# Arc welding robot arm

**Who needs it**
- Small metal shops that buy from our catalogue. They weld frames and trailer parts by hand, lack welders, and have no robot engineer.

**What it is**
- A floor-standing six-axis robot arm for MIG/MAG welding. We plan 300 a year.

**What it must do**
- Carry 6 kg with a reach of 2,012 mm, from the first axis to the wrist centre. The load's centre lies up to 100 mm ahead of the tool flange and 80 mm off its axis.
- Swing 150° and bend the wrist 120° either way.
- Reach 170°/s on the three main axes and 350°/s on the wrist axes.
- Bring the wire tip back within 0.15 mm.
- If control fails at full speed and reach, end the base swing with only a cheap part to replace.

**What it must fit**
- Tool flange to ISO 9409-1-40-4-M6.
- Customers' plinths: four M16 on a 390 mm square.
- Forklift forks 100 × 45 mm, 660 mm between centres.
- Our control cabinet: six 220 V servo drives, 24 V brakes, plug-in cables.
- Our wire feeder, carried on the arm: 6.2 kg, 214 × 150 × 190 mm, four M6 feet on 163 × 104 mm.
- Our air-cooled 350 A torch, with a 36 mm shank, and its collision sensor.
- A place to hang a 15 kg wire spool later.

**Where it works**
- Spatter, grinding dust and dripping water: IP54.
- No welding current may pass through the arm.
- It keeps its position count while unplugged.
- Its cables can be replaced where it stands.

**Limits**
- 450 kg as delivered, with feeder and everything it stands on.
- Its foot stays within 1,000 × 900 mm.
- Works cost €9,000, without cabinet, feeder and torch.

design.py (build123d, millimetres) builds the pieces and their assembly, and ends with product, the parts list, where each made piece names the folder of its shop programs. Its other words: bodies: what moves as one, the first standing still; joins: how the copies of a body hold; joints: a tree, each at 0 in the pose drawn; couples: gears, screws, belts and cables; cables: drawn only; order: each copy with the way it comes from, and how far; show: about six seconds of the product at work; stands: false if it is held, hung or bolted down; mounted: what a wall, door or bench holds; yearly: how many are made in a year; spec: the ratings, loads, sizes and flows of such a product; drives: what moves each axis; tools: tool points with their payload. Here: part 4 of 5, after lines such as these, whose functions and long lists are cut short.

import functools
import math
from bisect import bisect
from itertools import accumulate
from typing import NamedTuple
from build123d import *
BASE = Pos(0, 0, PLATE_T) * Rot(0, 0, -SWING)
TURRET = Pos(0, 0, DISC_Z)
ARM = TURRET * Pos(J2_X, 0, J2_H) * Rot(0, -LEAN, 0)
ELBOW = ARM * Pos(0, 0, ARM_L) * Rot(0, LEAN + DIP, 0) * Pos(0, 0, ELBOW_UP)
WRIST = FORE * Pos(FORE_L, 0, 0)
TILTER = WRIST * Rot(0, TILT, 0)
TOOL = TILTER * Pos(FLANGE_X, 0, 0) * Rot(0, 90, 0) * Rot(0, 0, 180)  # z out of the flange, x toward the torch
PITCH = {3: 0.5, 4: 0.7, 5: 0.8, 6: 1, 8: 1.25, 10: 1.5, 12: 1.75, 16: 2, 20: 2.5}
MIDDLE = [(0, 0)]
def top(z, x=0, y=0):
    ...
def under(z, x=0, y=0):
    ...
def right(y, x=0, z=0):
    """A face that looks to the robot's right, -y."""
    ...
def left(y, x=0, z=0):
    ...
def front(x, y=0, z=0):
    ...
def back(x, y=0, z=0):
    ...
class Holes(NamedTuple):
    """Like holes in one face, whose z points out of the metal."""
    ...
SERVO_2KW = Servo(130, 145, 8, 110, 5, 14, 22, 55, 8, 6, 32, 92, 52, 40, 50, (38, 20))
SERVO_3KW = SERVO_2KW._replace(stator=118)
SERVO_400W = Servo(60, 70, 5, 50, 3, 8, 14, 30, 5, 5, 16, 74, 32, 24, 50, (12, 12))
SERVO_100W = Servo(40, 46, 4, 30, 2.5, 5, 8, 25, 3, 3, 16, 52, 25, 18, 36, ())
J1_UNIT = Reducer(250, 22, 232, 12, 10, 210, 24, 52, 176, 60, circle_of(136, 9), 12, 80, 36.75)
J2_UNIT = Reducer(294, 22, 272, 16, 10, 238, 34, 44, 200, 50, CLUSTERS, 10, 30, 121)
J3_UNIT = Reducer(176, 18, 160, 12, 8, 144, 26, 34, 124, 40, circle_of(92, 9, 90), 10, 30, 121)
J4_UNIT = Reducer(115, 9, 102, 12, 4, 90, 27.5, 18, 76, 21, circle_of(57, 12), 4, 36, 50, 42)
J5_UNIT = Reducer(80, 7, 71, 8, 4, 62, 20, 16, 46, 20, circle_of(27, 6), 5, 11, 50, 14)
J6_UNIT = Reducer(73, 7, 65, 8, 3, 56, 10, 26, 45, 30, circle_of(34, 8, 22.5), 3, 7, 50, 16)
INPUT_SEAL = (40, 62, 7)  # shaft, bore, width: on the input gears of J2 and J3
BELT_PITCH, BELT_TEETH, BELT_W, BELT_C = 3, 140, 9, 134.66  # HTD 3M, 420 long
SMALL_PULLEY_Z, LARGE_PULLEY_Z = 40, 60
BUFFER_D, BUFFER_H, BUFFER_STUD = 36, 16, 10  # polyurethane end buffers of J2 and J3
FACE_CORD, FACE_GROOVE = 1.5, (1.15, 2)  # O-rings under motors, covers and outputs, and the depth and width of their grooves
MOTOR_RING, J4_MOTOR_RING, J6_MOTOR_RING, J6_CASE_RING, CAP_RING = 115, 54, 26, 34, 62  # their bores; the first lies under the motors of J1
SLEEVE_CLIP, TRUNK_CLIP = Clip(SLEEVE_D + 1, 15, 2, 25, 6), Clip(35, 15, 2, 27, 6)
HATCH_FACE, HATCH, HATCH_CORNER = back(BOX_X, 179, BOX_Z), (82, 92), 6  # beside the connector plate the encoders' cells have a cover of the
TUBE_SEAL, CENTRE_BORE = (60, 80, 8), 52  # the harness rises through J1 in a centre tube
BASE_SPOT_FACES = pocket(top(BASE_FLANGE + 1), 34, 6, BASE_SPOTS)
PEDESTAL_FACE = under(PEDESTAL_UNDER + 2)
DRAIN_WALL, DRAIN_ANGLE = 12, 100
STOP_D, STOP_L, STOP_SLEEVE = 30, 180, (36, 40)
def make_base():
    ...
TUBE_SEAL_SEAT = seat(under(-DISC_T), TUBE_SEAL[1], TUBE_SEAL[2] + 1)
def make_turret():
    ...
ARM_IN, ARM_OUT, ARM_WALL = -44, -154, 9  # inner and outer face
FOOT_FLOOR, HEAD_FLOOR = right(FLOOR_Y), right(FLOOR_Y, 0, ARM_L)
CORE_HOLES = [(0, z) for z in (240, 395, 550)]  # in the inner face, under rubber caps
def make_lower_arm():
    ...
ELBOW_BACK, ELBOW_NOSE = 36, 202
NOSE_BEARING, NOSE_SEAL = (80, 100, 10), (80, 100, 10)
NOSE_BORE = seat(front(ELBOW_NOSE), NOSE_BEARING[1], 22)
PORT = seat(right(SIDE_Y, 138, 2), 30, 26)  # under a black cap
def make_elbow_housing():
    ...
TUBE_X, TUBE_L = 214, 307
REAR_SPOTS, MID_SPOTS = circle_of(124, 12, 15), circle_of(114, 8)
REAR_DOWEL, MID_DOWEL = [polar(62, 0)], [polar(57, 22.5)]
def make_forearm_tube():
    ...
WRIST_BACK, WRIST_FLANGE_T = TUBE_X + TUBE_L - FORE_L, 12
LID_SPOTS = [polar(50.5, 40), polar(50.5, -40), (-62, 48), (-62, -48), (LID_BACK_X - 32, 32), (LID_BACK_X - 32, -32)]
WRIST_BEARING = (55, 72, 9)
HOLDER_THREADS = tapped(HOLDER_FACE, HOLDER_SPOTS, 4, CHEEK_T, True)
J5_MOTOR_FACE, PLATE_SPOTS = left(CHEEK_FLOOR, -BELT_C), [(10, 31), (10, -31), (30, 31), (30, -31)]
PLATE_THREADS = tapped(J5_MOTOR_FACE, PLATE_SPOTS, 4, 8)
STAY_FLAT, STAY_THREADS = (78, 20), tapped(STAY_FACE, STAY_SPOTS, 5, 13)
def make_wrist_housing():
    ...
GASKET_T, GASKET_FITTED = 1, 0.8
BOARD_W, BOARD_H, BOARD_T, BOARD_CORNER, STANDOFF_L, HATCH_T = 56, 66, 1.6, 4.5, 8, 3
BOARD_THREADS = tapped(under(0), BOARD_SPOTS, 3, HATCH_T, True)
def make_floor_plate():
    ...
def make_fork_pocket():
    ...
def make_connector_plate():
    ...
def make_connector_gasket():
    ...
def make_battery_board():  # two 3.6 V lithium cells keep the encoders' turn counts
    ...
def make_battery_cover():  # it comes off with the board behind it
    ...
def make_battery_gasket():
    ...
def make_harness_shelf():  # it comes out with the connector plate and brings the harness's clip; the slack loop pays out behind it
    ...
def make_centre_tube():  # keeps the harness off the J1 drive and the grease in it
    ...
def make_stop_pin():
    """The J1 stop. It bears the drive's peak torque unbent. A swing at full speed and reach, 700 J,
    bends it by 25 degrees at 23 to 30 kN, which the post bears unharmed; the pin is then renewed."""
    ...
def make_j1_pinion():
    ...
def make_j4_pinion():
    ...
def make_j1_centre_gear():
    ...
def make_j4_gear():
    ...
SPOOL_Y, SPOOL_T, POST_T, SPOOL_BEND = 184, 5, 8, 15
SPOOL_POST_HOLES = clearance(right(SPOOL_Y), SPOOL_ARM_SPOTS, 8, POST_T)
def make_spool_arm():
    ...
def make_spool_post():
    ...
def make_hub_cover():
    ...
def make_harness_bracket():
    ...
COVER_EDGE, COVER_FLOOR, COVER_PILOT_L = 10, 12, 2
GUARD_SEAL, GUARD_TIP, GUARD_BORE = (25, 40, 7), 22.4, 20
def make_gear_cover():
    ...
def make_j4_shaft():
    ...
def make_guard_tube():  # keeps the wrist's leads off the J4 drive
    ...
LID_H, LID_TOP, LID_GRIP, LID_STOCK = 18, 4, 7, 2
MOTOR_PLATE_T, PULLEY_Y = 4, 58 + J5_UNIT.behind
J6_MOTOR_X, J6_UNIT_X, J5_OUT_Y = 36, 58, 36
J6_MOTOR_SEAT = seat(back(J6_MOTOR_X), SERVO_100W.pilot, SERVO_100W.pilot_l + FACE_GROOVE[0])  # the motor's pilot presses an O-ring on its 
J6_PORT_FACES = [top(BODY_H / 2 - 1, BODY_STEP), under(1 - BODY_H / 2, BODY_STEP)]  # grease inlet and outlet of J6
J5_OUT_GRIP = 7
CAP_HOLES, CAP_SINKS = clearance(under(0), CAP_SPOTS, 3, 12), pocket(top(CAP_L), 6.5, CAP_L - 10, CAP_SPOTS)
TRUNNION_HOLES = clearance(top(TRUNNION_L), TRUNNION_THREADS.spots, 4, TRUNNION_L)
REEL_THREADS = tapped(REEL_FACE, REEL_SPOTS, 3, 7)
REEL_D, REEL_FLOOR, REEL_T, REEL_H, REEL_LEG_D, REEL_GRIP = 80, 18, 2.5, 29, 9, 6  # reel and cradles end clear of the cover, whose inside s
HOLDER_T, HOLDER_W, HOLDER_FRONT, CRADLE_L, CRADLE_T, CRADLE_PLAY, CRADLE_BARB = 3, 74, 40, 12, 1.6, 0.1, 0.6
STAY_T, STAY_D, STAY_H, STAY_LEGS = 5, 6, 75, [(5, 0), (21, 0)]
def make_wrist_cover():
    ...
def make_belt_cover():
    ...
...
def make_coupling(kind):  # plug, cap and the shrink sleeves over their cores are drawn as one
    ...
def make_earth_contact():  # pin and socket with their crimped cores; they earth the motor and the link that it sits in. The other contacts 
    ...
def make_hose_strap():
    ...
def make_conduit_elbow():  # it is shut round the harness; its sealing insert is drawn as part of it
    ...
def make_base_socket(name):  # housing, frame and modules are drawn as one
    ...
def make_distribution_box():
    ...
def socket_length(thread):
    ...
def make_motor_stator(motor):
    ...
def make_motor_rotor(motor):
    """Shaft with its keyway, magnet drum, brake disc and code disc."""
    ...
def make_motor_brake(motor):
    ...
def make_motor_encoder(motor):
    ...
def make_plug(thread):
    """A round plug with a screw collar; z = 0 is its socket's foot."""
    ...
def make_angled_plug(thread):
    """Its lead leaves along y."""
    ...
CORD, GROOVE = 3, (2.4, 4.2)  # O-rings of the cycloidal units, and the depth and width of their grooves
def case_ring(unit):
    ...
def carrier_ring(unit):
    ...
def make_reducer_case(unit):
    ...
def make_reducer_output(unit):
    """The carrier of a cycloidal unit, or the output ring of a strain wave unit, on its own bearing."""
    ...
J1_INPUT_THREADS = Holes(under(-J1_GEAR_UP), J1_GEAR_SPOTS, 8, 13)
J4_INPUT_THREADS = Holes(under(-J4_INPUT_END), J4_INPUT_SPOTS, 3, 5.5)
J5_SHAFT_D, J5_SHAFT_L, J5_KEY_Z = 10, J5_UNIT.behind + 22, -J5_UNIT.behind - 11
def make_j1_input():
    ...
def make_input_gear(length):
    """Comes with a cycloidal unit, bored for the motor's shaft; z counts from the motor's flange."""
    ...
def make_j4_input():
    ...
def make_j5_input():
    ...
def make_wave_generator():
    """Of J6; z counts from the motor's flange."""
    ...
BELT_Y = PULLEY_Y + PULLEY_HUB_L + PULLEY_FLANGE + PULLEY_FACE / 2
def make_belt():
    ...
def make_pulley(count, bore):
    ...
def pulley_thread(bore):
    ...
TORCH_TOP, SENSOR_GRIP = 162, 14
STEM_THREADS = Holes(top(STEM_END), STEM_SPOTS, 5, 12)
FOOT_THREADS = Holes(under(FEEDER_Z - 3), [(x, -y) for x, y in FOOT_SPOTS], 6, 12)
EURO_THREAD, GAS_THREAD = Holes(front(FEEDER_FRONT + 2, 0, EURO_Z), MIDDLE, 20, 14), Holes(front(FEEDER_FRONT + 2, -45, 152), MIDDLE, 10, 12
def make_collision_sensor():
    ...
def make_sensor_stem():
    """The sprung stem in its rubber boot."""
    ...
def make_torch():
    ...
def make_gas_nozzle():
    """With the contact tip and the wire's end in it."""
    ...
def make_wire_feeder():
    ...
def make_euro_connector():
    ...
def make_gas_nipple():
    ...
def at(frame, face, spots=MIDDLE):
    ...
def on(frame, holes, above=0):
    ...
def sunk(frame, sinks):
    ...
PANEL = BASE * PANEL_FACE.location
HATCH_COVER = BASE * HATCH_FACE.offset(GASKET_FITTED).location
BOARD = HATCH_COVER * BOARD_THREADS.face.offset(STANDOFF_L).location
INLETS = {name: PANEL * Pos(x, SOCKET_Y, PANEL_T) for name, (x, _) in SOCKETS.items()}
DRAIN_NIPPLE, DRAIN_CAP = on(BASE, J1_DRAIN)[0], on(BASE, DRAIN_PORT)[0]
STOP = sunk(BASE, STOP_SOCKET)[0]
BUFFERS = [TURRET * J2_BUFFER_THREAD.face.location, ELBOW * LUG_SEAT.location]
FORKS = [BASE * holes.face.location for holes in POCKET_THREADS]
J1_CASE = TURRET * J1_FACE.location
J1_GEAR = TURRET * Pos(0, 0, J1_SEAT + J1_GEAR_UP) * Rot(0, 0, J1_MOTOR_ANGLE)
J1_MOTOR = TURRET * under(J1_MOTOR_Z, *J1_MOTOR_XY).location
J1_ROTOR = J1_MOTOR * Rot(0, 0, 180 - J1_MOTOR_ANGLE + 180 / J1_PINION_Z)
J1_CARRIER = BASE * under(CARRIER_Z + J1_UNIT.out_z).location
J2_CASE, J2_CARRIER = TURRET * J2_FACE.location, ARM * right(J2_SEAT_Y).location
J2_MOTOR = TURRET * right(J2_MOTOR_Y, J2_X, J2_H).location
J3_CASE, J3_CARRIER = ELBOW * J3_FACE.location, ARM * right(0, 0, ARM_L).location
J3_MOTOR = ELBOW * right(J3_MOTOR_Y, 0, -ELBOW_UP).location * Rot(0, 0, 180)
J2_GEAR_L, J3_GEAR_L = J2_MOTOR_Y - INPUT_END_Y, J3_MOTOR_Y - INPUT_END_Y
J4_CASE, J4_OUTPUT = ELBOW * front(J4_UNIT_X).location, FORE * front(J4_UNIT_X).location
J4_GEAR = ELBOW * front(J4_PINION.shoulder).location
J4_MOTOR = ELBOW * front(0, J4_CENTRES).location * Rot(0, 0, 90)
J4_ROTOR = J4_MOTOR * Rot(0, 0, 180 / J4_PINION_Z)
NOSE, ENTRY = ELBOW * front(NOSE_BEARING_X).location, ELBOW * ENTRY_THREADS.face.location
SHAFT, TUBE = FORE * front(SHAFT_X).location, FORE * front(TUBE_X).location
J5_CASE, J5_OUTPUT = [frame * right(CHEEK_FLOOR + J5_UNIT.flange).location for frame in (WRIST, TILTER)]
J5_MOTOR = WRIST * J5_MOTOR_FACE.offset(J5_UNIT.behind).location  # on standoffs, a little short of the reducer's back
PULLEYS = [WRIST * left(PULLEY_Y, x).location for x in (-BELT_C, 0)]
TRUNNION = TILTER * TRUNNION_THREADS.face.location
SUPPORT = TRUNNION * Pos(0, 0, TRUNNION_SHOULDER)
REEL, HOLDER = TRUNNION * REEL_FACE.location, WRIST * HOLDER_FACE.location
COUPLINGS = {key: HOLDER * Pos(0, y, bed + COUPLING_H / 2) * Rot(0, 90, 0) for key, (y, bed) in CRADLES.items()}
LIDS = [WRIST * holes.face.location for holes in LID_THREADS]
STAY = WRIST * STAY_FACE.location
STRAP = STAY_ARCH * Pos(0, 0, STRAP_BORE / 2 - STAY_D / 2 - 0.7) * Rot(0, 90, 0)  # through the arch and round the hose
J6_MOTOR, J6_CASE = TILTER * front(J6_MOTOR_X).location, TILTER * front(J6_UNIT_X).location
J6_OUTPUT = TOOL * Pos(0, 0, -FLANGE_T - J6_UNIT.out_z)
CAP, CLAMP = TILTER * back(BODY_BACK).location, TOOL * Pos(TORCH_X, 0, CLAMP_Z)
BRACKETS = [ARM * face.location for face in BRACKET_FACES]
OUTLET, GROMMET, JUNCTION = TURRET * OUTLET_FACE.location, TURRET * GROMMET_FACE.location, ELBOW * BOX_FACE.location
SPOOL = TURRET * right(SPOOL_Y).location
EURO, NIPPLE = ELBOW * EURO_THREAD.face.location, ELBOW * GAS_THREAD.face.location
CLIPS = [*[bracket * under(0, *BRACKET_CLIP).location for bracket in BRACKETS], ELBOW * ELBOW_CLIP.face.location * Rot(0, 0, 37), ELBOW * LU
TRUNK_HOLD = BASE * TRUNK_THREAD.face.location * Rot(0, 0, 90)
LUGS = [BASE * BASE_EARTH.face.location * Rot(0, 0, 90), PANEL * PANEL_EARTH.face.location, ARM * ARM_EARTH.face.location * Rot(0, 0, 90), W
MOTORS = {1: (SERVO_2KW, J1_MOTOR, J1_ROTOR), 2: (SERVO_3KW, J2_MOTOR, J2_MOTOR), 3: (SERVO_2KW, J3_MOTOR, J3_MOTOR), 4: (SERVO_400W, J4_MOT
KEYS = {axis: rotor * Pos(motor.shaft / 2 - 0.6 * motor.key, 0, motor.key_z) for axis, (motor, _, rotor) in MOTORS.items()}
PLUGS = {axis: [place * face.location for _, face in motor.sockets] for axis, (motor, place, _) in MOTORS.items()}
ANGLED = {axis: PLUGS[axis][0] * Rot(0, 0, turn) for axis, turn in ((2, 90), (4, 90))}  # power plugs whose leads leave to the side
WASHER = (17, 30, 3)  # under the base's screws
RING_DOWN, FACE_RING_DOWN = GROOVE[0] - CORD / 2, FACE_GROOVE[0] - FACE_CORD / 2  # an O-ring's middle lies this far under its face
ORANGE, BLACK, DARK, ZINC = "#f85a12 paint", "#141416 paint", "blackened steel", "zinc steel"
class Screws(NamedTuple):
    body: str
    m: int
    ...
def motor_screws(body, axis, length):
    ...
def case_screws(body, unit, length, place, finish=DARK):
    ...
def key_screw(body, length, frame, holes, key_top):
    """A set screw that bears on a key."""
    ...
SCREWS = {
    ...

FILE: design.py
    "Wrist screw": Screws("forearm", 6, 25, at(TUBE, top(TUBE_L + WRIST_FLANGE_T), MID_SPOTS), ORANGE),
    "J5 case screw": Screws("forearm", 4, 14, at(J5_CASE, under(0), J5_UNIT.spots)),
    "J5 motor screw": motor_screws("forearm", 5, 10),
    "Motor plate screw": Screws("forearm", 4, 10, at(J5_MOTOR, top(MOTOR_PLATE_T), PLATE_SPOTS)),
    "Small pulley screw": key_screw("J5 rotor", 5, PULLEYS[0], pulley_thread(SERVO_100W.shaft), SERVO_100W.shaft / 2 + 0.4 * SERVO_100W.key),
    "Large pulley screw": key_screw("J5 input", 5, PULLEYS[1], pulley_thread(J5_SHAFT_D), J5_SHAFT_D / 2 + 0.4 * SERVO_100W.key),
    "Holder screw": Screws("forearm", 4, 10, on(WRIST, HOLDER_THREADS, HOLDER_T)),
    "Wrist earth screw": Screws("forearm", 4, 8, at(LUGS[3], top(WRIST_LUG.t)), ZINC),
    "Wrist cover screw": Screws("forearm", 4, 16, [p for lid in LIDS for p in at(lid, top(GASKET_FITTED + LID_GRIP), LID_SPOTS)], ORANGE),
    "Stay screw": Screws("forearm", 5, 16, on(WRIST, STAY_THREADS, STAY_T)),
    "J5 output screw": Screws("tilting body", J5_UNIT.out_m, 16, at(TILTER, right(J5_OUT_Y - J5_OUT_GRIP), J5_UNIT.out_spots)),
    "Trunnion screw": Screws("tilting body", 4, 20, on(TRUNNION, TRUNNION_HOLES)),
    "Reel screw": Screws("tilting body", 3, 12, on(TRUNNION, REEL_THREADS, REEL_GRIP)),
    "J6 grease plug": Screws("tilting body", 5, 5, [TILTER * face.location for face in J6_PORT_FACES], ORANGE, "ISO4026"),
    "J6 motor screw": motor_screws("tilting body", 6, 14),
    "J6 case screw": case_screws("tilting body", J6_UNIT, 12, J6_CASE),
    "Cap screw": Screws("tilting body", 3, 16, sunk(CAP, CAP_SINKS), ORANGE),
    "J6 end screw": Screws("J6 rotor", 3, 8, at(J6_MOTOR, top(SERVO_100W.shaft_l + 3))),
    "Flange screw": Screws("flange", J6_UNIT.out_m, 12, on(TOOL, FLANGE_HOLES)),
    "Adapter screw": Screws("flange", 6, 16, sunk(TOOL, ADAPTER_SINKS)),
    "Insulator screw": Screws("flange", 4, 14, sunk(TOOL * Pos(0, 0, ADAPTER_T), INSULATOR_SINKS)),
    "Sensor screw": Screws("flange", 4, 25, at(TOOL, top(SENSOR_Z + SENSOR_GRIP), SENSOR_SPOTS)),
    "Torch arm screw": Screws("flange", 5, 20, on(TOOL, STEM_THREADS, TORCH_ARM_T)),
    "Clamp foot screw": Screws("flange", 5, 20, on(CLAMP, CLAMP_THREADS, TORCH_ARM_T)),
    "Clamp screw": Screws("flange", 6, 25, on(CLAMP, CLAMP_HOLE)),
    "Clamp set screw": Screws("flange", 6, 8, on(CLAMP, CLAMP_SET_THREAD), DARK, "ISO4026"),
}


def screws(name):
    _, m, length, places, _, standard = SCREWS[name]
    screw = {"ISO4762": make_screw, "ISO7380": make_button_screw, "ISO4026": make_set_screw}[standard](m, length)
    return [place * screw for place in places]


if __name__ == "__main__":
    fork_pocket, bracket, wrist_gasket = make_fork_pocket(), make_harness_bracket(), make_wrist_gasket()
    stop_buffer, feeder_foot = make_stop_buffer(), make_feeder_foot()
    assembly = Compound(children=[
        BASE * make_floor_plate(),  # Floor plate-1
        BASE * make_base(),  # Base-1
        *[place * make_ring(*WASHER) for place in sunk(BASE, BASE_SPOT_FACES)],  # Base washer
        *[place * fork_pocket for place in FORKS],  # Fork pocket
        PANEL * Pos(0, 0, -GASKET_FITTED) * make_connector_gasket(),  # Connector gasket-1
        PANEL * make_connector_plate(),  # Connector plate-1
        INLETS["Power"] * make_base_socket("Power"),  # Power socket-1
        INLETS["Encoder"] * make_base_socket("Encoder"),  # Encoder socket-1
        DRAIN_CAP * make_drain_port(),  # Drain port-1
        DRAIN_NIPPLE * make_drain_nipple(),  # Drain nipple-1
        BASE * make_harness_shelf(),  # Harness shelf-1
        BASE * HATCH_FACE.location * make_battery_gasket(),  # Battery gasket-1
        HATCH_COVER * make_battery_cover(),  # Battery cover-1
        *[place * make_standoff(3, STANDOFF_L, HATCH_T) for place in on(HATCH_COVER, BOARD_THREADS)],  # Standoff
        BOARD * make_battery_board(),  # Battery board-1
        TRUNK_HOLD * make_p_clip(TRUNK_CLIP),  # Trunk clip-1
        BASE * Pos(PEDESTAL_FACE.origin) * make_centre_tube(),  # Centre tube-1
        STOP * make_stop_pin(),  # Stop pin-1
        STOP * Pos(0, 0, STOP_L - STOP_SLEEVE[1] - 2) * make_ring(STOP_D - RUBBER_TIGHT, *STOP_SLEEVE),  # Stop sleeve-1
        *[place * stop_buffer for place in BUFFERS],  # Stop buffer
        *[place * make_p_clip(SLEEVE_CLIP) for place in CLIPS],  # Harness clip
        *[place * make_earth_lug(EARTH_LUG) for place in LUGS[:3]],  # Earth lug
        LUGS[3] * make_earth_lug(WRIST_LUG),  # Wrist earth lug-1
        J1_CARRIER * make_reducer_output(J1_UNIT),  # J1 reducer carrier-1
        J1_CARRIER * Pos(0, 0, J1_UNIT.out_z - RING_DOWN) * make_o_ring(carrier_ring(J1_UNIT), CORD),  # J1 carrier O-ring-1
        J1_CASE * make_reducer_case(J1_UNIT),  # J1 reducer case-1
        J1_CASE * Pos(0, 0, -10) * make_o_ring(case_ring(J1_UNIT), CORD),  # J1 case O-ring-1
        J1_CASE * make_j1_input(),  # J1 reducer input-1
        J1_GEAR * make_j1_centre_gear(),  # J1 centre gear-1
        J1_ROTOR * make_j1_pinion(),  # J1 pinion-1
        TURRET * make_turret(),  # Turret-1
        sunk(TURRET, TUBE_SEAL_SEAT)[0] * make_shaft_seal(*TUBE_SEAL),  # Centre seal-1
        J1_MOTOR * Pos(0, 0, FACE_RING_DOWN) * make_o_ring(MOTOR_RING, FACE_CORD),  # J1 motor O-ring-1
        *[place * Pos(0, 0, FACE_RING_DOWN) * make_o_ring(MOTOR_RING, FACE_CORD) for place in (J2_MOTOR, J3_MOTOR)],  # Arm motor O-ring
        *[MOTORS[axis][1] * make_motor_stator(SERVO_2KW) for axis in (1, 3)],  # Stator 2 kW
        *[MOTORS[axis][2] * make_motor_rotor(SERVO_2KW) for axis in (1, 3)],  # Rotor 2 kW
        *[MOTORS[axis][1] * make_motor_brake(SERVO_2KW) for axis in (1, 3)],  # Brake 2 kW
        *[MOTORS[axis][1] * make_motor_encoder(SERVO_2KW) for axis in (1, 3)],  # Encoder 2 kW
        J2_MOTOR * make_motor_stator(SERVO_3KW),  # Stator 3 kW-1
        J2_MOTOR * make_motor_rotor(SERVO_3KW),  # Rotor 3 kW-1
        J2_MOTOR * make_motor_brake(SERVO_3KW),  # Brake 3 kW-1
        J2_MOTOR * make_motor_encoder(SERVO_3KW),  # Encoder 3 kW-1
        *[KEYS[axis] * make_key(SERVO_2KW.key, SERVO_2KW.key_l) for axis in (1, 2, 3)],  # Key 6
        *[PLUGS[axis][0] * make_plug(SERVO_2KW.plugs[0]) for axis in (1, 3)],  # Power plug
        ANGLED[2] * make_angled_plug(SERVO_3KW.plugs[0]),  # Angled power plug-1
        *[PLUGS[axis][1] * make_plug(SERVO_2KW.plugs[1]) for axis in (1, 2, 3)],  # Encoder plug
        OUTLET * make_conduit_elbow(),  # Conduit elbow-1
        GROMMET * make_grommet(),  # Grommet-1
        TURRET * make_spool_post(),  # Spool post-1
        SPOOL * make_spool_arm(),  # Spool arm-1
        *[place * Rot(180, 0, 0) * make_nut(8, 13, 6.8) for place in on(TURRET, SPOOL_POST_HOLES, -POST_T)],  # Spool nut
        J2_CASE * make_reducer_case(J2_UNIT),  # J2 reducer case-1
        J2_CASE * Pos(0, 0, -10) * make_o_ring(case_ring(J2_UNIT), CORD),  # J2 case O-ring-1
        J2_CARRIER * make_reducer_output(J2_UNIT),  # J2 reducer carrier-1
        J2_MOTOR * make_input_gear(J2_GEAR_L),  # J2 input gear-1
        *[place * Pos(0, 0, 7) * make_shaft_seal(*INPUT_SEAL) for place in (J2_MOTOR, J3_MOTOR)],  # Input seal
        *[place * Pos(0, 0, unit.out_z - RING_DOWN) * make_o_ring(carrier_ring(unit), CORD) for place, unit in ((J2_CARRIER, J2_UNIT), (J3_CARRIER, J3_UNIT))],  # Hub O-ring
        ARM * make_lower_arm(),  # Lower arm-1
        ARM * FOOT_FLOOR.location * make_screw_plug(20, 14),  # Hub plug-1
        ARM * HEAD_FLOOR.location * make_hub_cover(),  # Hub cover-1
        *[ARM * left(ARM_IN, x, z).location * make_core_cap() for x, z in CORE_HOLES],  # Core cap
        *[place * bracket for place in BRACKETS],  # Harness bracket
        J3_CARRIER * make_reducer_output(J3_UNIT),  # J3 reducer carrier-1
        J3_CASE * make_reducer_case(J3_UNIT),  # J3 reducer case-1
        J3_CASE * Pos(0, 0, -10) * make_o_ring(case_ring(J3_UNIT), CORD),  # J3 case O-ring-1
        J3_MOTOR * make_input_gear(J3_GEAR_L),  # J3 input gear-1
        ELBOW * make_elbow_housing(),  # Elbow housing-1
        ELBOW * PORT.face.location * make_port_cap(),  # Port cap-1
        JUNCTION * make_distribution_box(),  # Distribution box-1
        ELBOW * make_gear_cover(),  # Gear cover-1
        ENTRY * make_cable_entry(),  # Cable entry-1
        ELBOW * Pos(-FACE_RING_DOWN, 0, 0) * make_cover_ring(),  # Cover O-ring-1
        J4_MOTOR * Pos(0, 0, FACE_RING_DOWN) * make_o_ring(J4_MOTOR_RING, FACE_CORD),  # J4 motor O-ring-1
        ELBOW * front(COVER_FLOOR - GUARD_SEAL[2]).location * make_shaft_seal(*GUARD_SEAL),  # Guard seal-1
        J4_MOTOR * make_motor_stator(SERVO_400W),  # Stator 400 W-1
        J4_ROTOR * make_motor_rotor(SERVO_400W),  # Rotor 400 W-1
        J4_MOTOR * make_motor_brake(SERVO_400W),  # Brake 400 W-1
        J4_MOTOR * make_motor_encoder(SERVO_400W),  # Encoder 400 W-1
        KEYS[4] * make_key(SERVO_400W.key, SERVO_400W.key_l),  # Key 5-1
        ANGLED[4] * make_angled_plug(SERVO_400W.plugs[0]),  # Wrist power plug-1
        PLUGS[4][1] * make_plug(SERVO_400W.plugs[1]),  # Wrist encoder plug-1
        J4_ROTOR * make_j4_pinion(),  # J4 pinion-1
        J4_GEAR * make_j4_gear(),  # J4 gear-1
        J4_CASE * make_j4_input(),  # J4 wave generator-1
        J4_CASE * make_reducer_case(J4_UNIT),  # J4 reducer case-1
        J4_OUTPUT * make_reducer_output(J4_UNIT),  # J4 reducer output-1
        J4_OUTPUT * Pos(0, 0, J4_UNIT.out_z - FACE_RING_DOWN) * make_o_ring(J4_UNIT.ring, FACE_CORD),  # J4 output O-ring-1
        NOSE * make_bearing_ring(*NOSE_BEARING, False),  # Nose bearing outer ring-1
        NOSE * make_bearing_ring(*NOSE_BEARING, True),  # Nose bearing inner ring-1
        ELBOW * back(ELBOW_NOSE - NOSE_BORE.depth + NOSE_SEAL[2]).location * make_shaft_seal(*NOSE_SEAL),  # Nose seal-1
        SHAFT * make_j4_shaft(),  # J4 shaft-1
        SHAFT * make_guard_tube(),  # Guard tube-1
        TUBE * make_forearm_tube(),  # Forearm tube-1
        *[place * make_dowel(6, 16) for place in at(TUBE, top(-7), REAR_DOWEL) + at(TUBE, top(TUBE_L - 8), MID_DOWEL)],  # Forearm dowel
        WRIST * make_wrist_housing(),  # Wrist housing-1
        *[place * wrist_gasket for place in LIDS],  # Wrist gasket
        LIDS[0] * Pos(0, 0, GASKET_FITTED) * make_wrist_cover(),  # Wrist cover-1
        LIDS[1] * Pos(0, 0, GASKET_FITTED) * make_belt_cover(),  # Belt cover-1
        STAY * make_stay_foot(),  # Stay foot-1
        STAY * make_hose_stay(),  # Hose stay-1
        STRAP * make_hose_strap(),  # Hose strap-1
        HOLDER * make_coupling_holder(),  # Coupling holder-1
        *[COUPLINGS[axis, "power"] * make_coupling("power") for axis in (5, 6)],  # Lead coupling
        *[COUPLINGS[axis, "power"] * make_earth_contact() for axis in (5, 6)],  # Earth contact
        *[COUPLINGS[axis, "encoder"] * make_coupling("encoder") for axis in (5, 6)],  # Encoder coupling
        *[place * make_standoff(4, J5_UNIT.behind, 6) for place in on(WRIST, PLATE_THREADS)],  # Motor standoff
        J5_MOTOR * make_motor_plate(),  # Motor plate-1
        *[place * make_motor_stator(SERVO_100W) for place in (J5_MOTOR, J6_MOTOR)],  # Stator 100 W with leads
        *[place * make_motor_rotor(SERVO_100W) for place in (J5_MOTOR, J6_MOTOR)],  # Rotor 100 W with leads
        *[place * make_motor_brake(SERVO_100W) for place in (J5_MOTOR, J6_MOTOR)],  # Brake 100 W with leads
        *[place * make_motor_encoder(SERVO_100W) for place in (J5_MOTOR, J6_MOTOR)],  # Encoder 100 W with leads
        *[place * make_key(SERVO_100W.key, SERVO_100W.key_l) for place in (KEYS[5], KEYS[6], J5_CASE * Pos(J5_SHAFT_D / 2 - 0.6 * SERVO_100W.key, 0, J5_KEY_Z))],  # Key 3
        PULLEYS[0] * make_pulley(SMALL_PULLEY_Z, SERVO_100W.shaft),  # Small pulley-1
        PULLEYS[1] * make_pulley(LARGE_PULLEY_Z, J5_SHAFT_D),  # Large pulley-1
        WRIST * left(BELT_Y, -BELT_C).location * make_belt(),  # Belt-1
        J5_CASE * make_j5_input(),  # J5 wave generator-1
        J5_CASE * make_reducer_case(J5_UNIT),  # J5 reducer case-1
        J5_OUTPUT * make_reducer_output(J5_UNIT),  # J5 reducer output-1
        J5_OUTPUT * Pos(0, 0, J5_UNIT.out_z - FACE_RING_DOWN) * make_o_ring(J5_UNIT.ring, FACE_CORD),  # J5 output O-ring-1
        TRUNNION * make_trunnion(),  # Trunnion-1
        REEL * make_lead_reel(),  # Lead reel-1
        SUPPORT * make_bearing_ring(*WRIST_BEARING, False),  # Wrist bearing outer ring-1
        SUPPORT * make_bearing_ring(*WRIST_BEARING, True),  # Wrist bearing inner ring-1
        TILTER * make_tilting_body(),  # Tilting body-1
        CAP * make_motor_cap(),  # Motor cap-1
        CAP * Pos(0, 0, FACE_RING_DOWN) * make_o_ring(CAP_RING, FACE_CORD),  # Cap O-ring-1
        J6_MOTOR * Pos(0, 0, J6_MOTOR_SEAT.depth - FACE_CORD / 2) * make_o_ring(J6_MOTOR_RING, FACE_CORD),  # J6 motor O-ring-1
        J6_MOTOR * make_wave_generator(),  # J6 wave generator-1
        J6_CASE * make_reducer_case(J6_UNIT),  # J6 reducer case-1
        J6_CASE * Pos(0, 0, FACE_RING_DOWN - J6_UNIT.behind) * make_o_ring(J6_CASE_RING, FACE_CORD),  # J6 case O-ring-1
        J6_OUTPUT * make_reducer_output(J6_UNIT),  # J6 reducer output-1
        J6_OUTPUT * Pos(0, 0, J6_UNIT.out_z - FACE_RING_DOWN) * make_o_ring(J6_UNIT.ring, FACE_CORD),  # J6 output O-ring-1
        TOOL * make_tool_flange(),  # Tool flange-1
        TOOL * Pos(*TOOL_DOWEL[0], -FLANGE_DOWEL.depth) * make_dowel(6, 12),  # Tool dowel-1
        TOOL * make_sensor_adapter(),  # Sensor adapter-1
        TOOL * Pos(0, 0, ADAPTER_T) * make_insulating_disc(),  # Insulating disc-1
        TOOL * make_collision_sensor(),  # Collision sensor-1
        TOOL * make_sensor_stem(),  # Sensor stem-1
        TOOL * make_torch_arm(),  # Torch arm-1
        *[sunk(TOOL, holes)[0] * make_dowel(PIN_D, PIN_L) for holes in TORCH_ARM_DOWELS],  # Torch dowel
        *[sunk(TOOL, holes)[0] * make_diamond_pin() for holes in TORCH_ARM_DIAMONDS],  # Diamond pin
        CLAMP * make_torch_clamp(),  # Torch clamp-1
        TOOL * make_torch(),  # Torch-1
        TOOL * make_gas_nozzle(),  # Gas nozzle-1
        ELBOW * make_feeder_plate(),  # Feeder plate-1
        ELBOW * make_feeder_tray(),  # Feeder tray-1
        *[place * feeder_foot for place in at(ELBOW, top(TRAY_Z + TRAY_T), FOOT_SPOTS)],  # Feeder foot
        ELBOW * make_wire_feeder(),  # Wire feeder-1
        EURO * make_euro_connector(),  # Euro connector-1
        NIPPLE * make_gas_nipple(),  # Gas nipple-1
        *screws("Base screw"),  # Base screw
        *screws("Pocket screw"),  # Pocket screw
        *screws("Panel screw"),  # Panel screw
        *screws("Socket screw"),  # Socket screw
        *screws("Shelf screw"),  # Shelf screw
        *screws("Board screw"),  # Board screw
        *screws("Battery cover screw"),  # Battery cover screw
        *screws("Trunk clip screw"),  # Trunk clip screw
        *screws("Stop screw"),  # Stop screw
        *screws("Deck plug"),  # Deck plug
        *screws("Base earth screw"),  # Base earth screw
        *screws("Plate earth screw"),  # Plate earth screw
        *screws("J1 carrier screw"),  # J1 carrier screw
        *screws("J1 case screw"),  # J1 case screw
        *screws("J1 gear screw"),  # J1 gear screw
        *screws("J1 pinion screw"),  # J1 pinion screw
        *screws("J1 motor screw"),  # J1 motor screw
        *screws("Outlet screw"),  # Outlet screw
        *screws("Blanking screw"),  # Blanking screw
        *screws("Turret grease plug"),  # Turret grease plug
        *screws("Port plug"),  # Port plug
        *screws("Spool post screw"),  # Spool post screw
        *screws("Spool arm screw"),  # Spool arm screw
        *screws("J2 case screw"),  # J2 case screw
        *screws("J2 motor screw"),  # J2 motor screw
        *screws("J2 end screw"),  # J2 end screw
        *screws("J2 carrier screw"),  # J2 carrier screw
        *screws("J3 carrier screw"),  # J3 carrier screw
        *screws("Arm grease plug"),  # Arm grease plug
        *screws("Hub cover screw"),  # Hub cover screw
        *screws("Bracket screw"),  # Bracket screw
        *screws("Arm clip screw"),  # Arm clip screw
        *screws("Arm earth screw"),  # Arm earth screw
        *screws("J3 case screw"),  # J3 case screw
        *screws("J3 motor screw"),  # J3 motor screw
        *screws("J3 end screw"),  # J3 end screw
        *screws("J4 case screw"),  # J4 case screw
        *screws("J4 gear screw"),  # J4 gear screw
        *screws("J4 pinion screw"),  # J4 pinion screw
        *screws("J4 motor screw"),  # J4 motor screw
        *screws("Gear cover screw"),  # Gear cover screw
        *screws("Elbow grease plug"),  # Elbow grease plug
        *screws("Elbow clip screw"),  # Elbow clip screw
        *screws("Entry screw"),  # Entry screw
        *screws("Box screw"),  # Box screw
        *screws("Feeder plate screw"),  # Feeder plate screw
        *screws("Tray screw"),  # Tray screw
        *screws("Foot screw"),  # Foot screw
        *screws("J4 shaft screw"),  # J4 shaft screw
        *screws("Tube screw"),  # Tube screw
        *screws("Wrist screw"),  # Wrist screw
        *screws("J5 case screw"),  # J5 case screw
        *screws("J5 motor screw"),  # J5 motor screw
        *screws("Motor plate screw"),  # Motor plate screw
        *screws("Small pulley screw"),  # Small pulley screw
        *screws("Large pulley screw"),  # Large pulley screw
        *screws("Holder screw"),  # Holder screw
        *screws("Wrist earth screw"),  # Wrist earth screw
        *screws("Wrist cover screw"),  # Wrist cover screw
        *screws("Stay screw"),  # Stay screw
        *screws("J5 output screw"),  # J5 output screw
        *screws("Trunnion screw"),  # Trunnion screw
        *screws("Reel screw"),  # Reel screw
        *screws("J6 grease plug"),  # J6 grease plug
        *screws("J6 motor screw"),  # J6 motor screw
        *screws("J6 case screw"),  # J6 case screw
        *screws("Cap screw"),  # Cap screw
        *screws("J6 end screw"),  # J6 end screw
        *screws("Flange screw"),  # Flange screw
        *screws("Adapter screw"),  # Adapter screw
        *screws("Insulator screw"),  # Insulator screw
        *screws("Sensor screw"),  # Sensor screw
        *screws("Torch arm screw"),  # Torch arm screw
        *screws("Clamp foot screw"),  # Clamp foot screw
        *screws("Clamp screw"),  # Clamp screw
        *screws("Clamp set screw"),  # Clamp set screw
    ])


# ---------------------------------------------------------------- the product's description
def xyz(vector):
    return [round(v, 4) for v in vector]


def axis_of(place, local=(0, 0, 1)):
    return xyz((place * Pos(local)).position - place.position)


def made(name, material, finish, *holes):
    entry = {"folder": name.lower().replace(" ", "_"), "material": material, "finish": finish}
    return {name: entry | ({"threads": threads(*holes)} if holes else {})}

def bought(name, what, material, finish, grams, *thread_lists):
    entry = {"bought": what, "material": material, "finish": finish, "grams": grams}
    return {name: entry | ({"threads": sum(thread_lists, [])} if thread_lists else {})}


def threads(*groups, male=False):
    return [{"male": male, "d": holes.d, "pitch": PITCH[holes.d], "from": xyz(a.position), "to": xyz(b.position)} for holes in groups for a, b in zip(holes.places(), holes.places(-holes.depth))]


def stud(m, start, end):
    return threads(Holes(top(start), MIDDLE, m, start - end), male=True)


def collar(thread, face=Plane.XY, male=False):
    """The fine thread by which a plug's collar screws onto its socket."""
    return [{"male": male, "d": thread, "pitch": 1, "from": xyz(face.offset(1).origin), "to": xyz(face.offset(socket_length(thread)).origin)}]


def servo(size, motor, torque, top_rpm, finish, *grams):
    what = f"AC servo motor {size} 220 V, {motor.frame} frame, {torque} N m, 3000 rpm and {top_rpm} in short runs, with shaft seal, 24 V brake and multi-turn absolute encoder"
    end = threads(Holes(top(motor.shaft_l), MIDDLE, motor.end_m, 2 * motor.end_m))
    sockets = [collar(thread, face, True) for thread, face in motor.sockets]
    return {
        **bought(f"Stator {size}", what, "steel", finish, grams[0], *sockets[:1]),
        **bought(f"Rotor {size}", what, "steel", "steel", grams[1], end),
        **bought(f"Brake {size}", what, "steel", BLACK, grams[2]),
        **bought(f"Encoder {size}", what, "aluminium", "black plastic", grams[3], *sockets[1:]),
    }


def reducer(axis, what, unit, finish, names, grams, *input_threads):
    case = bought(f"J{axis} reducer case", what, "steel", finish, grams[0])
    return case | bought(f"J{axis} {names[0]}", what, "steel", finish, grams[1], threads(unit.out_threads)) | bought(f"J{axis} {names[1]}", what, "steel", "steel", grams[2], *input_threads)


S235, S355, GEAR_STEEL, ALU, CAST_ALU, NBR = "mild steel S235", "structural steel S355", "case-hardening steel 16MnCr5", "aluminium 6061-T6", "aluminium A356", "rubber NBR"
TORCH, SENSOR = "MIG robot torch 350 A, air cooled", "torch collision sensor 24 V"
MAIN_PLUG = "power plug MIL-DTL-5015 24-11, 3 x 46 A and 6 x 23 A"
POWER_COUPLING = "latching wire-to-wire connector Mini-Universal MATE-N-LOK, plug and socket, 6 brass contacts: three phases, earth and brake"
WAVE = ("reducer output", "wave generator")
FACE_RINGS = {"J1 motor": MOTOR_RING, "Arm motor": MOTOR_RING, "J4 motor": J4_MOTOR_RING, "J6 motor": J6_MOTOR_RING, "J6 case": J6_CASE_RING, "Cap": CAP_RING, "J4 output": J4_UNIT.ring, "J5 output": J5_UNIT.ring, "J6 output": J6_UNIT.ring}
PIECES = {
    **made("Floor plate", S235, BLACK),
    **made("Base", "ductile iron", BLACK),
    **made("Fork pocket", S235, BLACK),
    **made("Connector plate", S235, BLACK),
    **made("Connector gasket", NBR, "black rubber"),
    **made("Battery board", "FR4", "green plastic"),
    **made("Battery cover", S235, BLACK),
    **made("Battery gasket", NBR, "black rubber"),
    **made("Harness shelf", S235, ZINC),
    **made("Centre tube", "steel C45", DARK),
    **made("Stop pin", S355, ORANGE),
    **made("Turret", "ductile iron", ORANGE),
    **made("J1 pinion", GEAR_STEEL, "steel"),
    **made("J1 centre gear", GEAR_STEEL, "steel"),
    **made("Spool post", S355, BLACK),
    **made("Spool arm", S355, BLACK),
    **made("Lower arm", "ductile iron", ORANGE),
    **made("Hub cover", S235, ORANGE),
    **made("Harness bracket", S235, ORANGE),
    **made("Elbow housing", CAST_ALU, ORANGE),
    **made("Gear cover", ALU, ORANGE),
    **made("J4 pinion", GEAR_STEEL, "steel"),
    **made("J4 gear", GEAR_STEEL, "steel"),
    **made("J4 shaft", "steel C45", ORANGE),
    **made("Guard tube", "stainless steel 303", "stainless steel"),
    **made("Forearm tube", CAST_ALU, ORANGE),
    **made("Wrist housing", CAST_ALU, ORANGE),
    **made("Wrist cover", CAST_ALU, ORANGE),
    **made("Belt cover", CAST_ALU, ORANGE),
    **made("Wrist gasket", NBR, "black rubber"),
    **made("Motor plate", S235, ZINC),
    **made("Tilting body", ALU, ORANGE),
    **made("Motor cap", ALU, ORANGE),
    **made("Trunnion", "steel C45", DARK),
    **made("Lead reel", "PA12", "white plastic"),
    **made("Coupling holder", "PA12", "white plastic"),
    **made("Stay foot", S235, BLACK),
    **made("Hose stay", S355, BLACK),
    **made("Tool flange", "steel C45", DARK),
    **made("Sensor adapter", ALU, "aluminium"),
    **made("Insulating disc", "phenolic laminate", "black plastic"),
    **made("Torch arm", ALU, "aluminium"),
    **made("Torch clamp", ALU, "aluminium"),
    **made("Feeder plate", ALU, BLACK),
    **made("Feeder tray", S235, BLACK),
    **servo("2 kW", SERVO_2KW, 6.4, 4000, BLACK, 5200, 2000, 1700, 400),
    **servo("3 kW", SERVO_3KW, 9.55, 4000, BLACK, 6800, 2600, 1700, 400),
    **servo("400 W", SERVO_400W, 1.27, 6000, "aluminium", 950, 300, 380, 70),
    **servo("100 W with leads", SERVO_100W, 0.32, 6000, "aluminium", 360, 100, 190, 40),
    **reducer(1, "hollow cycloidal reducer, size 100, 36.75:1", J1_UNIT, "steel", ("reducer carrier", "reducer input"), (8000, 9500, 1600), threads(J1_INPUT_THREADS)),
    **reducer(2, "cycloidal reducer, size 160, 121:1", J2_UNIT, ORANGE, ("reducer carrier", "input gear"), (9500, 14000, 550)),
    **reducer(3, "cycloidal reducer, size 40, 121:1", J3_UNIT, ORANGE, ("reducer carrier", "input gear"), (3400, 4400, 480)),
    **reducer(4, "hollow strain wave reducer, size 25, 50:1", J4_UNIT, "steel", WAVE, (1400, 420, 200), threads(J4_INPUT_THREADS)),
    **reducer(5, "strain wave reducer with input shaft, size 17, 50:1", J5_UNIT, "steel", WAVE, (600, 150, 32)),
    **reducer(6, "strain wave reducer, size 14, 50:1", J6_UNIT, "steel", WAVE, (330, 150, 50)),
    **bought("Nose bearing outer ring", "ball bearing 6816-2RS, 80 x 100 x 10", "steel", "steel", 90),
    **bought("Nose bearing inner ring", "ball bearing 6816-2RS, 80 x 100 x 10", "steel", "steel", 60),
    **bought("Wrist bearing outer ring", "ball bearing 6811-2RS, 55 x 72 x 9", "steel", "steel", 50),
    **bought("Wrist bearing inner ring", "ball bearing 6811-2RS, 55 x 72 x 9", "steel", "steel", 33),
    **bought("Input seal", "shaft seal DIN 3760 A 40 x 62 x 7 NBR", NBR, "black rubber", 20),
    **bought("Centre seal", "shaft seal DIN 3760 A 60 x 80 x 8 NBR", NBR, "black rubber", 28),
    **bought("Guard seal", "shaft seal DIN 3760 A 25 x 40 x 7 NBR", NBR, "black rubber", 9),
    **bought("Nose seal", "shaft seal DIN 3760 A 80 x 100 x 10 NBR", NBR, "black rubber", 40),
    **{f"J{k} case O-ring": {"bought": f"O-ring {bore} x {CORD} NBR", "material": NBR, "finish": "black rubber", "grams": 5} for k, bore in enumerate((200, 230, 136), 1)},  # drawn as stretched in their grooves
    "J1 carrier O-ring": {"bought": f"ORING {carrier_ring(J1_UNIT)}x{CORD}"},
    **{f"{name} O-ring": {"bought": f"ORING {bore}x{FACE_CORD}"} for name, bore in FACE_RINGS.items()},
    **bought("Cover O-ring", "O-ring 124 x 1.5 NBR", NBR, "black rubber", 1),
    "Hub O-ring": {"bought": f"ORING {carrier_ring(J2_UNIT)}x{CORD}"},
    **bought("Small pulley", "timing pulley HTD 3M, 40 teeth, 9 wide, bore 8 keyed", "aluminium", "aluminium", 42, threads(pulley_thread(SERVO_100W.shaft))),
    **bought("Large pulley", "timing pulley HTD 3M, 60 teeth, 9 wide, bore 10 keyed", "aluminium", "aluminium", 90, threads(pulley_thread(J5_SHAFT_D))),
    **bought("Belt", "timing belt HTD 420-3M-9", "rubber", "black rubber", 10),
    **bought("Key 6", "parallel key DIN 6885 A 6 x 6 x 32", "steel", "steel", 9),
    **bought("Key 5", "parallel key DIN 6885 A 5 x 5 x 16", "steel", "steel", 3),
    **bought("Key 3", "parallel key DIN 6885 A 3 x 3 x 16", "steel", "steel", 1),
    **bought("Power plug", f"straight {MAIN_PLUG}", "aluminium", "black plastic", 170, collar(SERVO_2KW.plugs[0])),
    **bought("Angled power plug", f"angled {MAIN_PLUG}", "aluminium", "black plastic", 190, collar(SERVO_3KW.plugs[0])),
    **bought("Encoder plug", "keyed encoder plug M20, 7 poles", "aluminium", "black plastic", 50, collar(SERVO_2KW.plugs[1])),
    **bought("Wrist power plug", "angled power plug M12, M-coded, 5 poles and earth, 630 V 8 A", "brass", "black plastic", 28, collar(SERVO_400W.plugs[0])),
    **bought("Wrist encoder plug", "shielded plug M12, A-coded, 8 poles, 30 V 2 A", "brass", "black plastic", 24, collar(SERVO_400W.plugs[1])),
    **bought("Lead coupling", POWER_COUPLING, "PA6", "white plastic", 6),
    **bought("Earth contact", POWER_COUPLING, "brass", "brass", 1),
    **bought("Encoder coupling", "latching wire-to-wire connector Mini-Universal MATE-N-LOK, plug and socket, 9 brass contacts: three pairs and shield", "PA6", "white plastic", 9),
    **bought("Power socket", "heavy connector 24 B, IP65, modules 3 x (3 x 40 A + 4 x 10 A), 12 x 10 A and 17 x 10 A", "aluminium", "dark grey paint", 420),
    **bought("Encoder socket", "heavy connector 6 B, IP65, two modules of 25 signal poles", "aluminium", "dark grey paint", 180),
    **bought("Distribution box", "sealed distribution box with plug-in terminals, two glands M20 and ten M12, IP67", "aluminium", BLACK, 780),
    **bought("Cable entry", "split cable entry with a sealing insert for four cables of 6, IP65", "PA6", "black plastic", 22),
    **bought("Drain nipple", "hose nipple M10 for a bore of 6", "brass", "brass", 12, stud(10, 0, -9)),
    **bought("Drain port", "bulkhead hose nipple M10 with screw cap", "brass", "brass", 22, stud(10, 0, -DRAIN_WALL)),
    **bought("Standoff", "hexagon standoff M3 x 8, male and female", "brass", "brass", 2, stud(3, 0, -HATCH_T), threads(Holes(top(STANDOFF_L), MIDDLE, 3, 6))),
    **bought("Motor standoff", "hexagon standoff M4 x 20, male and female", "steel", ZINC, 6, stud(4, 0, -6), threads(Holes(top(J5_UNIT.behind), MIDDLE, 4, 8))),
    **bought("Stop buffer", "polyurethane stop buffer 36 x 16 with M8 stud", "rubber", "#f85a12 rubber", 30, stud(8, 0, -BUFFER_STUD)),
    **bought("Stop sleeve", "polyurethane bush 30 x 36 x 40", "rubber", "black rubber", 16),
    **bought("Feeder foot", "rubber buffer 25 x 20, M6 stud and thread", "rubber", "black rubber", 28, stud(6, 30, 20), threads(Holes(under(0), MIDDLE, 6, 8))),
    **bought("Harness clip", "P-clip DIN 3016, 30 x 15, rubber lined", "steel", "grey rubber", 18),
    **bought("Trunk clip", "P-clip DIN 3016, 35 x 15, rubber lined", "steel", "grey rubber", 21),
    **bought("Hose strap", "cable tie 200 x 4.8, heat resistant", "PA6", "black plastic", 1.4),
    **bought("Earth lug", "ring cable lug M6 for 4 mm2, with serrated washer", "copper", "zinc steel", 3),
    **bought("Wrist earth lug", "ring cable lug M4 for 0.75 mm2, with serrated washer", "copper", "zinc steel", 1),
    **bought("Conduit elbow", "split flanged conduit elbow 90 degrees, for a sleeve of 30, with a sealing insert for three cables", "PA6", ORANGE, 45),
    **bought("Grommet", "slit sealing bush for a hole of 38 and four cables", NBR, "black rubber", 16),
    **bought("Core cap", "rubber blind grommet for a hole of 50", NBR, "black rubber", 14),
    **bought("Port cap", "rubber sealing cap for a hole of 30", NBR, "black rubber", 16),
    **bought("Hub plug", "screw plug M20 with collar and hexagon socket", "steel", ORANGE, 45, stud(20, 0, -14)),
    **bought("Collision sensor", SENSOR, "aluminium", "aluminium", 520),
    **bought("Sensor stem", SENSOR, "aluminium", "black rubber", 90, threads(STEM_THREADS)),
    **bought("Torch", TORCH, "brass", "black plastic", 750),
    **bought("Gas nozzle", TORCH, "brass", "brass", 90),
    **bought("Wire feeder", "robot wire feeder 24 V 80 W, four rolls, with gas valve", "steel", "#3a373b paint", 6200, threads(FOOT_THREADS, EURO_THREAD, GAS_THREAD)),
    **bought("Euro connector", "Euro central connector for a MIG torch", "brass", "brass", 300, stud(20, 0, -10)),
    **bought("Gas nipple", "quick coupling for shielding gas", "brass", "brass", 80, stud(10, 0, -9)),
    **bought("Diamond pin", f"locating pin, diamond head {PIN_D}, shank {DIAMOND_SHANK} p6, {DIAMOND_L:g} long, hardened and ground", "steel", "steel", 0.5),
    "Base washer": {"bought": "ISO7089 M16"},
    "Spool nut": {"bought": "ISO4032 M8", "finish": DARK},
    "Forearm dowel": {"bought": "ISO2338 6x16"},
    "Tool dowel": {"bought": "ISO2338 6x12"},
    "Torch dowel": {"bought": f"ISO2338 {PIN_D}x{PIN_L}"},
    **{name: {"bought": f"{s.standard} M{s.m}x{s.length}", "finish": s.finish} for name, s in SCREWS.items()},
}


def copies(*names):
    """A name without a number stands for all screws of that name, or for the only copy."""
    return [copy for name in names for copy in ([name] if name.rpartition("-")[2].isdigit() else [f"{name}-{k + 1}" for k in range(len(SCREWS[name].places) if name in SCREWS else 1)])]


def numbered(name, count):
    return [f"{name}-{k + 1}" for k in range(count)]


MOTOR_COPY = {1: "2 kW-1", 2: "3 kW-1", 3: "2 kW-2", 4: "400 W-1", 5: "100 W with leads-1", 6: "100 W with leads-2"}


def housing(axis):
    return [f"{part} {MOTOR_COPY[axis]}" for part in ("Stator", "Brake", "Encoder")]


def rotor(axis):
    return f"Rotor {MOTOR_COPY[axis]}"


COUPLING_COPIES, CONTACT_COPIES = [*numbered("Lead coupling", 2), *numbered("Encoder coupling", 2)], numbered("Earth contact", 2)
TORCH_PINS = [*numbered("Torch dowel", 2), *numbered("Diamond pin", 2)]
LINKS = {
    "base": ["Floor plate", "Base", "J1 reducer carrier"],
    "turret": ["Turret", "J1 reducer case", "J1 case O-ring", "J2 reducer case", "J2 case O-ring", "J1 motor O-ring", "Arm motor O-ring-1", *housing(1), *housing(2), "Power plug-1", "Angled power plug", *numbered("Encoder plug", 2), "Input seal-1", "Centre seal", "Stop buffer-1", "Conduit elbow", "Grommet", "Spool post", "Spool arm", *numbered("Spool nut", 2)],
    "J1 gear": ["J1 reducer input", "J1 centre gear"],
    "J1 rotor": [rotor(1), "Key 6-1", "J1 pinion"],
    "lower arm": ["Lower arm", "J2 reducer carrier", "J3 reducer carrier", *numbered("Hub O-ring", 2), "Hub plug", "Hub cover", *numbered("Harness bracket", 2), *numbered("Harness clip", 2), "Earth lug-3", *numbered("Core cap", 3)],
    "J2 rotor": [rotor(2), "Key 6-2", "J2 input gear"],
    "elbow": ["Elbow housing", "J3 reducer case", "J3 case O-ring", "Arm motor O-ring-2", *housing(3), *housing(4), "Power plug-2", "Encoder plug-3", "Wrist power plug-1", "Wrist encoder plug-1", "Input seal-2", "Port cap", "Distribution box", "Harness clip-3", "Harness clip-4", "Stop buffer-2", "Gear cover", "Cable entry", "Cover O-ring", "J4 motor O-ring", "Guard seal", "J4 reducer case", "Nose bearing outer ring", "Nose seal", "Feeder plate", "Feeder tray", *numbered("Feeder foot", 4), "Wire feeder", "Euro connector", "Gas nipple"],
    "J3 rotor": [rotor(3), "Key 6-3", "J3 input gear"],
    "J4 gear": ["J4 wave generator", "J4 gear"],
    "J4 rotor": [rotor(4), "Key 5", "J4 pinion"],
    "forearm": ["J4 shaft", "J4 reducer output", "J4 output O-ring", "Nose bearing inner ring", "Guard tube", "Forearm tube", *numbered("Forearm dowel", 2), "Wrist housing", *numbered("Wrist gasket", 2), "Wrist cover", "Belt cover", "Stay foot", "Hose stay", "Hose strap", *numbered("Motor standoff", 4), "Motor plate", *housing(5), "Coupling holder", *COUPLING_COPIES, *CONTACT_COPIES, "Wrist earth lug", "Belt", "J5 reducer case", "Wrist bearing outer ring"],
    "J5 input": ["J5 wave generator", "Key 3-3", "Large pulley"],
    "J5 rotor": [rotor(5), "Key 3-1", "Small pulley"],
    "tilting body": ["Tilting body", "J5 reducer output", "J5 output O-ring", "Trunnion", "Lead reel", "Wrist bearing inner ring", *housing(6), "J6 motor O-ring", "Motor cap", "Cap O-ring", "J6 reducer case", "J6 case O-ring"],
    "J6 rotor": [rotor(6), "Key 3-2", "J6 wave generator"],
    "flange": ["Tool flange", "J6 reducer output", "J6 output O-ring", "Tool dowel", "Sensor adapter", "Insulating disc", "Collision sensor", "Sensor stem", "Torch arm", *TORCH_PINS, "Torch clamp", "Torch", "Gas nozzle"],
}


def hinge(name, on_body, moves, place, local=(0, 0, 1), *limits):
    return {"name": name, "type": "hinge", "on": on_body, "moves": moves, "at": xyz(place.position), "axis": axis_of(place, local)} | ({"range": list(limits)} if limits else {})


def geared(follows, drive, ratio, *between, **words):
    return {"follows": follows, "drive": drive, "ratio": ratio, "between": copies(*between), **words}


def drive(axis, rated, peak, speed):
    return {"joint": f"J{axis}", "by": [housing(axis)[0], rotor(axis)], "rated": rated, "peak": peak, "speed": speed, "brake": True}


# ---------------------------------------------------------------- order of assembly
def put(place, travel, *names, local=(0, 0, 1)):
    return {"put": [copy for name in names for copy in ([name] if name[0] == "@" else copies(name))], "from": axis_of(place, local), "travel": travel}


def first(*names):
    return {"put": copies(*names)}


def driven(*names):
    """Screws go in along their own axes; those that point the same way share a step."""
    steps = {}
    for name in names:
        for copy, place in zip(copies(name), SCREWS[name].places):
            steps.setdefault((name, *[round(v, 2) + 0 for v in axis_of(place)]), put(place, SCREWS[name].length + 40))["put"].append(copy)
    return list(steps.values())


def from_the_side(name, places, lift, frame):
    """What lies along a drum or a tube is brought in square to it, one copy at a time."""
    axis = Vector(axis_of(frame))
    outward = lambda offset: (offset - axis * offset.dot(axis)).normalized() * 150
    return [{"put": [f"{name}-{k}"], "path": [xyz(axis * lift), xyz(outward(place.position - frame.position))]} for k, place in enumerate(places, 1)]


def group(name, *steps):
    return {"group": name, "steps": list(steps)}


BACK, SIDE, AHEAD = (0, 0, -1), (0, 1, 0), (1, 0, 0)


def keyed_motor(axis, key):
    return [first(*housing(axis), rotor(axis)), put(KEYS[axis], 20, key, local=AHEAD)]


def ringed(name, place):
    return put(place, 60, name, local=BACK)


ORDER = [
    group("J1 reducer", first("J1 reducer case", "J1 reducer carrier", "J1 reducer input"), ringed("J1 case O-ring", J1_CASE), put(J1_CASE, 20, "J1 carrier O-ring"), put(J1_GEAR, 40, "J1 centre gear"), *driven("J1 gear screw")),
    group("turret", first("Turret"), *[put(place, 330, f"Port plug-{k}") for k, place in enumerate(SCREWS["Port plug"].places, 1)], put(J1_CASE, 90, "Centre seal"), put(J1_CASE, 90, "@J1 reducer"), *driven("J1 case screw")),
    group(
        "pedestal",
        first("Base"),
        put(BASE, 160, "Deck plug"),
        put(DRAIN_NIPPLE, 300, "Centre tube"),
        put(DRAIN_NIPPLE, 160, "Drain nipple", "Earth lug-1"),
        *driven("Base earth screw"),
        put(DRAIN_CAP, 50, "Drain port"),
        put(BASE, 160, "@turret"),
        *driven("J1 carrier screw"),
    ),
    first("Floor plate"),
    put(BASE, 40, "@pedestal"),
    *from_the_side("Base washer", SCREWS["Base screw"].places, 90, BASE),
    *from_the_side("Base screw", SCREWS["Base screw"].places, 130, BASE),
    *[put(FORKS[k], 40, f"Fork pocket-{k + 1}", f"Fork pocket-{k + 2}") for k in (0, 2)],
    *driven("Pocket screw"),
    group(
        "panel",
        first("Connector plate"),
        put(PANEL, 40, "Power socket", "Encoder socket"),
        put(LUGS[1], 40, "Harness shelf", "Earth lug-2"),
        *driven("Socket screw", "Shelf screw", "Plate earth screw"),
        put(TRUNK_HOLD, 30, "Trunk clip"),
        *driven("Trunk clip screw"),
    ),
    put(PANEL, 30, "Connector gasket"),
    put(PANEL, 200, "@panel"),
    *driven("Panel screw"),
    group("cells", first("Battery cover"), put(BOARD, 30, *numbered("Standoff", 4)), put(BOARD, 30, "Battery board"), *driven("Board screw")),
    put(HATCH_COVER, 30, "Battery gasket"),
    put(HATCH_COVER, 60, "@cells"),
    *driven("Battery cover screw"),
    group("stop", first("Stop pin"), put(STOP, 60, "Stop sleeve")),
    put(STOP, 110, "@stop"),
    *driven("Stop screw"),
    group("J1 motor", *keyed_motor(1, "Key 6-1"), put(J1_ROTOR, 60, "J1 pinion"), *driven("J1 pinion screw")),
    put(GROMMET, 30, "Grommet"),
    put(TURRET, 320, "J1 motor O-ring"),
    put(TURRET, 320, "@J1 motor"),
    *driven("J1 motor screw"),
    put(OUTLET, 40, "Conduit elbow"),
    put(TURRET, 40, "Stop buffer-1"),
    *driven("Outlet screw", "Blanking screw", "Turret grease plug"),
    group("J2 reducer", first("J2 reducer case", "J2 reducer carrier"), ringed("J2 case O-ring", J2_CASE), put(J2_CASE, 20, "Hub O-ring-1")),
    put(J2_CASE, 60, "@J2 reducer"),
    *driven("J2 case screw"),
    put(J2_MOTOR, 40, "Input seal-1", "Arm motor O-ring-1", local=BACK),
    group("J2 motor", *keyed_motor(2, "Key 6-2"), put(J2_MOTOR, 70, "J2 input gear"), *driven("J2 end screw")),
    put(J2_MOTOR, 140, "@J2 motor", local=BACK),
    *driven("J2 motor screw"),
    put(PLUGS[1][0], 20, "Power plug-1", "Angled power plug", *numbered("Encoder plug", 2)),
    group("spool bracket", first("Spool post"), put(SPOOL, 20, "Spool arm"), *driven("Spool arm screw"), put(SPOOL, 20, *numbered("Spool nut", 2), local=BACK)),
    put(TURRET, 40, "@spool bracket", local=SIDE),
    *driven("Spool post screw"),
    group("arm", first("Lower arm"), put(J2_CASE, 30, *numbered("Core cap", 3), local=BACK)),
    put(J2_CASE, 200, "@arm"),
    *driven("J2 carrier screw"),
    put(J2_CASE, 100, "Hub plug"),
    group("J3 reducer", first("J3 reducer case", "J3 reducer carrier"), ringed("J3 case O-ring", J3_CASE), put(J3_CASE, 20, "Hub O-ring-2")),
    group("J3 motor", *keyed_motor(3, "Key 6-3"), put(J3_MOTOR, 70, "J3 input gear"), *driven("J3 end screw")),
    group("J4 reducer", first("J4 reducer case", "J4 reducer output", "J4 wave generator"), put(J4_CASE, 20, "J4 output O-ring"), put(J4_GEAR, 20, "J4 gear", local=BACK), *driven("J4 gear screw")),
    group("J4 motor", *keyed_motor(4, "Key 5"), put(J4_ROTOR, 40, "J4 pinion"), *driven("J4 pinion screw")),
    group("gear cover", first("Gear cover"), put(J4_CASE, 50, "Guard seal", "Cover O-ring"), put(J4_CASE, 20, "J4 motor O-ring", local=BACK)),
    group("J4 shaft", first("J4 shaft"), put(SHAFT, 230, "Guard tube"), put(NOSE, 220, "Nose bearing outer ring", "Nose bearing inner ring", local=BACK)),
    group(
        "elbow",
        first("Elbow housing"),
        put(J3_CASE, 120, "@J3 reducer"),
        *driven("J3 case screw"),
        put(J3_MOTOR, 40, "Input seal-2", "Arm motor O-ring-2", local=BACK),
        put(J3_MOTOR, 120, "@J3 motor", local=BACK),
        *driven("J3 motor screw"),
        put(J4_CASE, 190, "@J4 reducer", local=BACK),
        *driven("J4 case screw"),
        put(NOSE, 40, "Nose seal"),
        put(SHAFT, 220, "@J4 shaft"),
        *driven("J4 shaft screw"),
        put(J4_CASE, 140, "@gear cover", local=BACK),
        *driven("Gear cover screw"),
        put(J4_MOTOR, 140, "@J4 motor", local=BACK),
        put(ENTRY, 140, "Cable entry"),
        *driven("J4 motor screw", "Entry screw", "Elbow grease plug"),
        put(JUNCTION, 40, "Distribution box"),
        *driven("Box screw"),
        put(J3_CASE, 40, "Port cap", "Harness clip-3"),
        put(CLIPS[3], 60, "Harness clip-4"),
        put(BUFFERS[1], 30, "Stop buffer-2"),
        *driven("Elbow clip screw"),
        put(PLUGS[3][0], 20, "Power plug-2", "Encoder plug-3"),
        put(PLUGS[4][0], 10, "Wrist power plug-1", "Wrist encoder plug-1"),
    ),
    put(J3_CASE, 160, "@elbow", local=BACK),
    *driven("J3 carrier screw", "Arm grease plug"),
    put(J3_CASE, 100, "Hub cover"),
    put(J3_CASE, 100, "Earth lug-3"),
    *driven("Hub cover screw", "Arm earth screw"),
    group("brackets", first("Harness bracket-1", "Harness bracket-2"), put(CLIPS[0], 20, *numbered("Harness clip", 2)), *driven("Arm clip screw")),
    put(BRACKETS[0], 60, "@brackets"),
    *driven("Bracket screw"),
    group("tube", first("Forearm tube"), put(TUBE, 30, "Forearm dowel-1", local=BACK), put(TUBE, 30, "Forearm dowel-2")),
    put(TUBE, 30, "@tube"),
    *from_the_side("Tube screw", SCREWS["Tube screw"].places, 35, TUBE),
    group("J5 motor", *keyed_motor(5, "Key 3-1"), put(J5_MOTOR, 40, "Motor plate"), *driven("J5 motor screw"), put(J5_MOTOR, 30, "Small pulley"), *driven("Small pulley screw")),
    group("J5 reducer", first("J5 reducer case", "J5 reducer output", "J5 wave generator"), put(J5_CASE, 20, "J5 output O-ring"), put(J5_CASE, 50, "Key 3-3", local=AHEAD), put(J5_MOTOR, 30, "Large pulley"), *driven("Large pulley screw")),
    group("J6 motor", *keyed_motor(6, "Key 3-2")),
    group("trunnion", first("Trunnion"), put(TRUNNION, 50, "Wrist bearing outer ring", "Wrist bearing inner ring")),
    group("J6 reducer", first("J6 reducer case", "J6 reducer output"), ringed("J6 case O-ring", J6_CASE), put(J6_CASE, 20, "J6 output O-ring")),
    group("cap", first("Motor cap"), ringed("Cap O-ring", CAP)),
    group("stay", first("Stay foot"), put(STAY, 20, "Hose stay")),
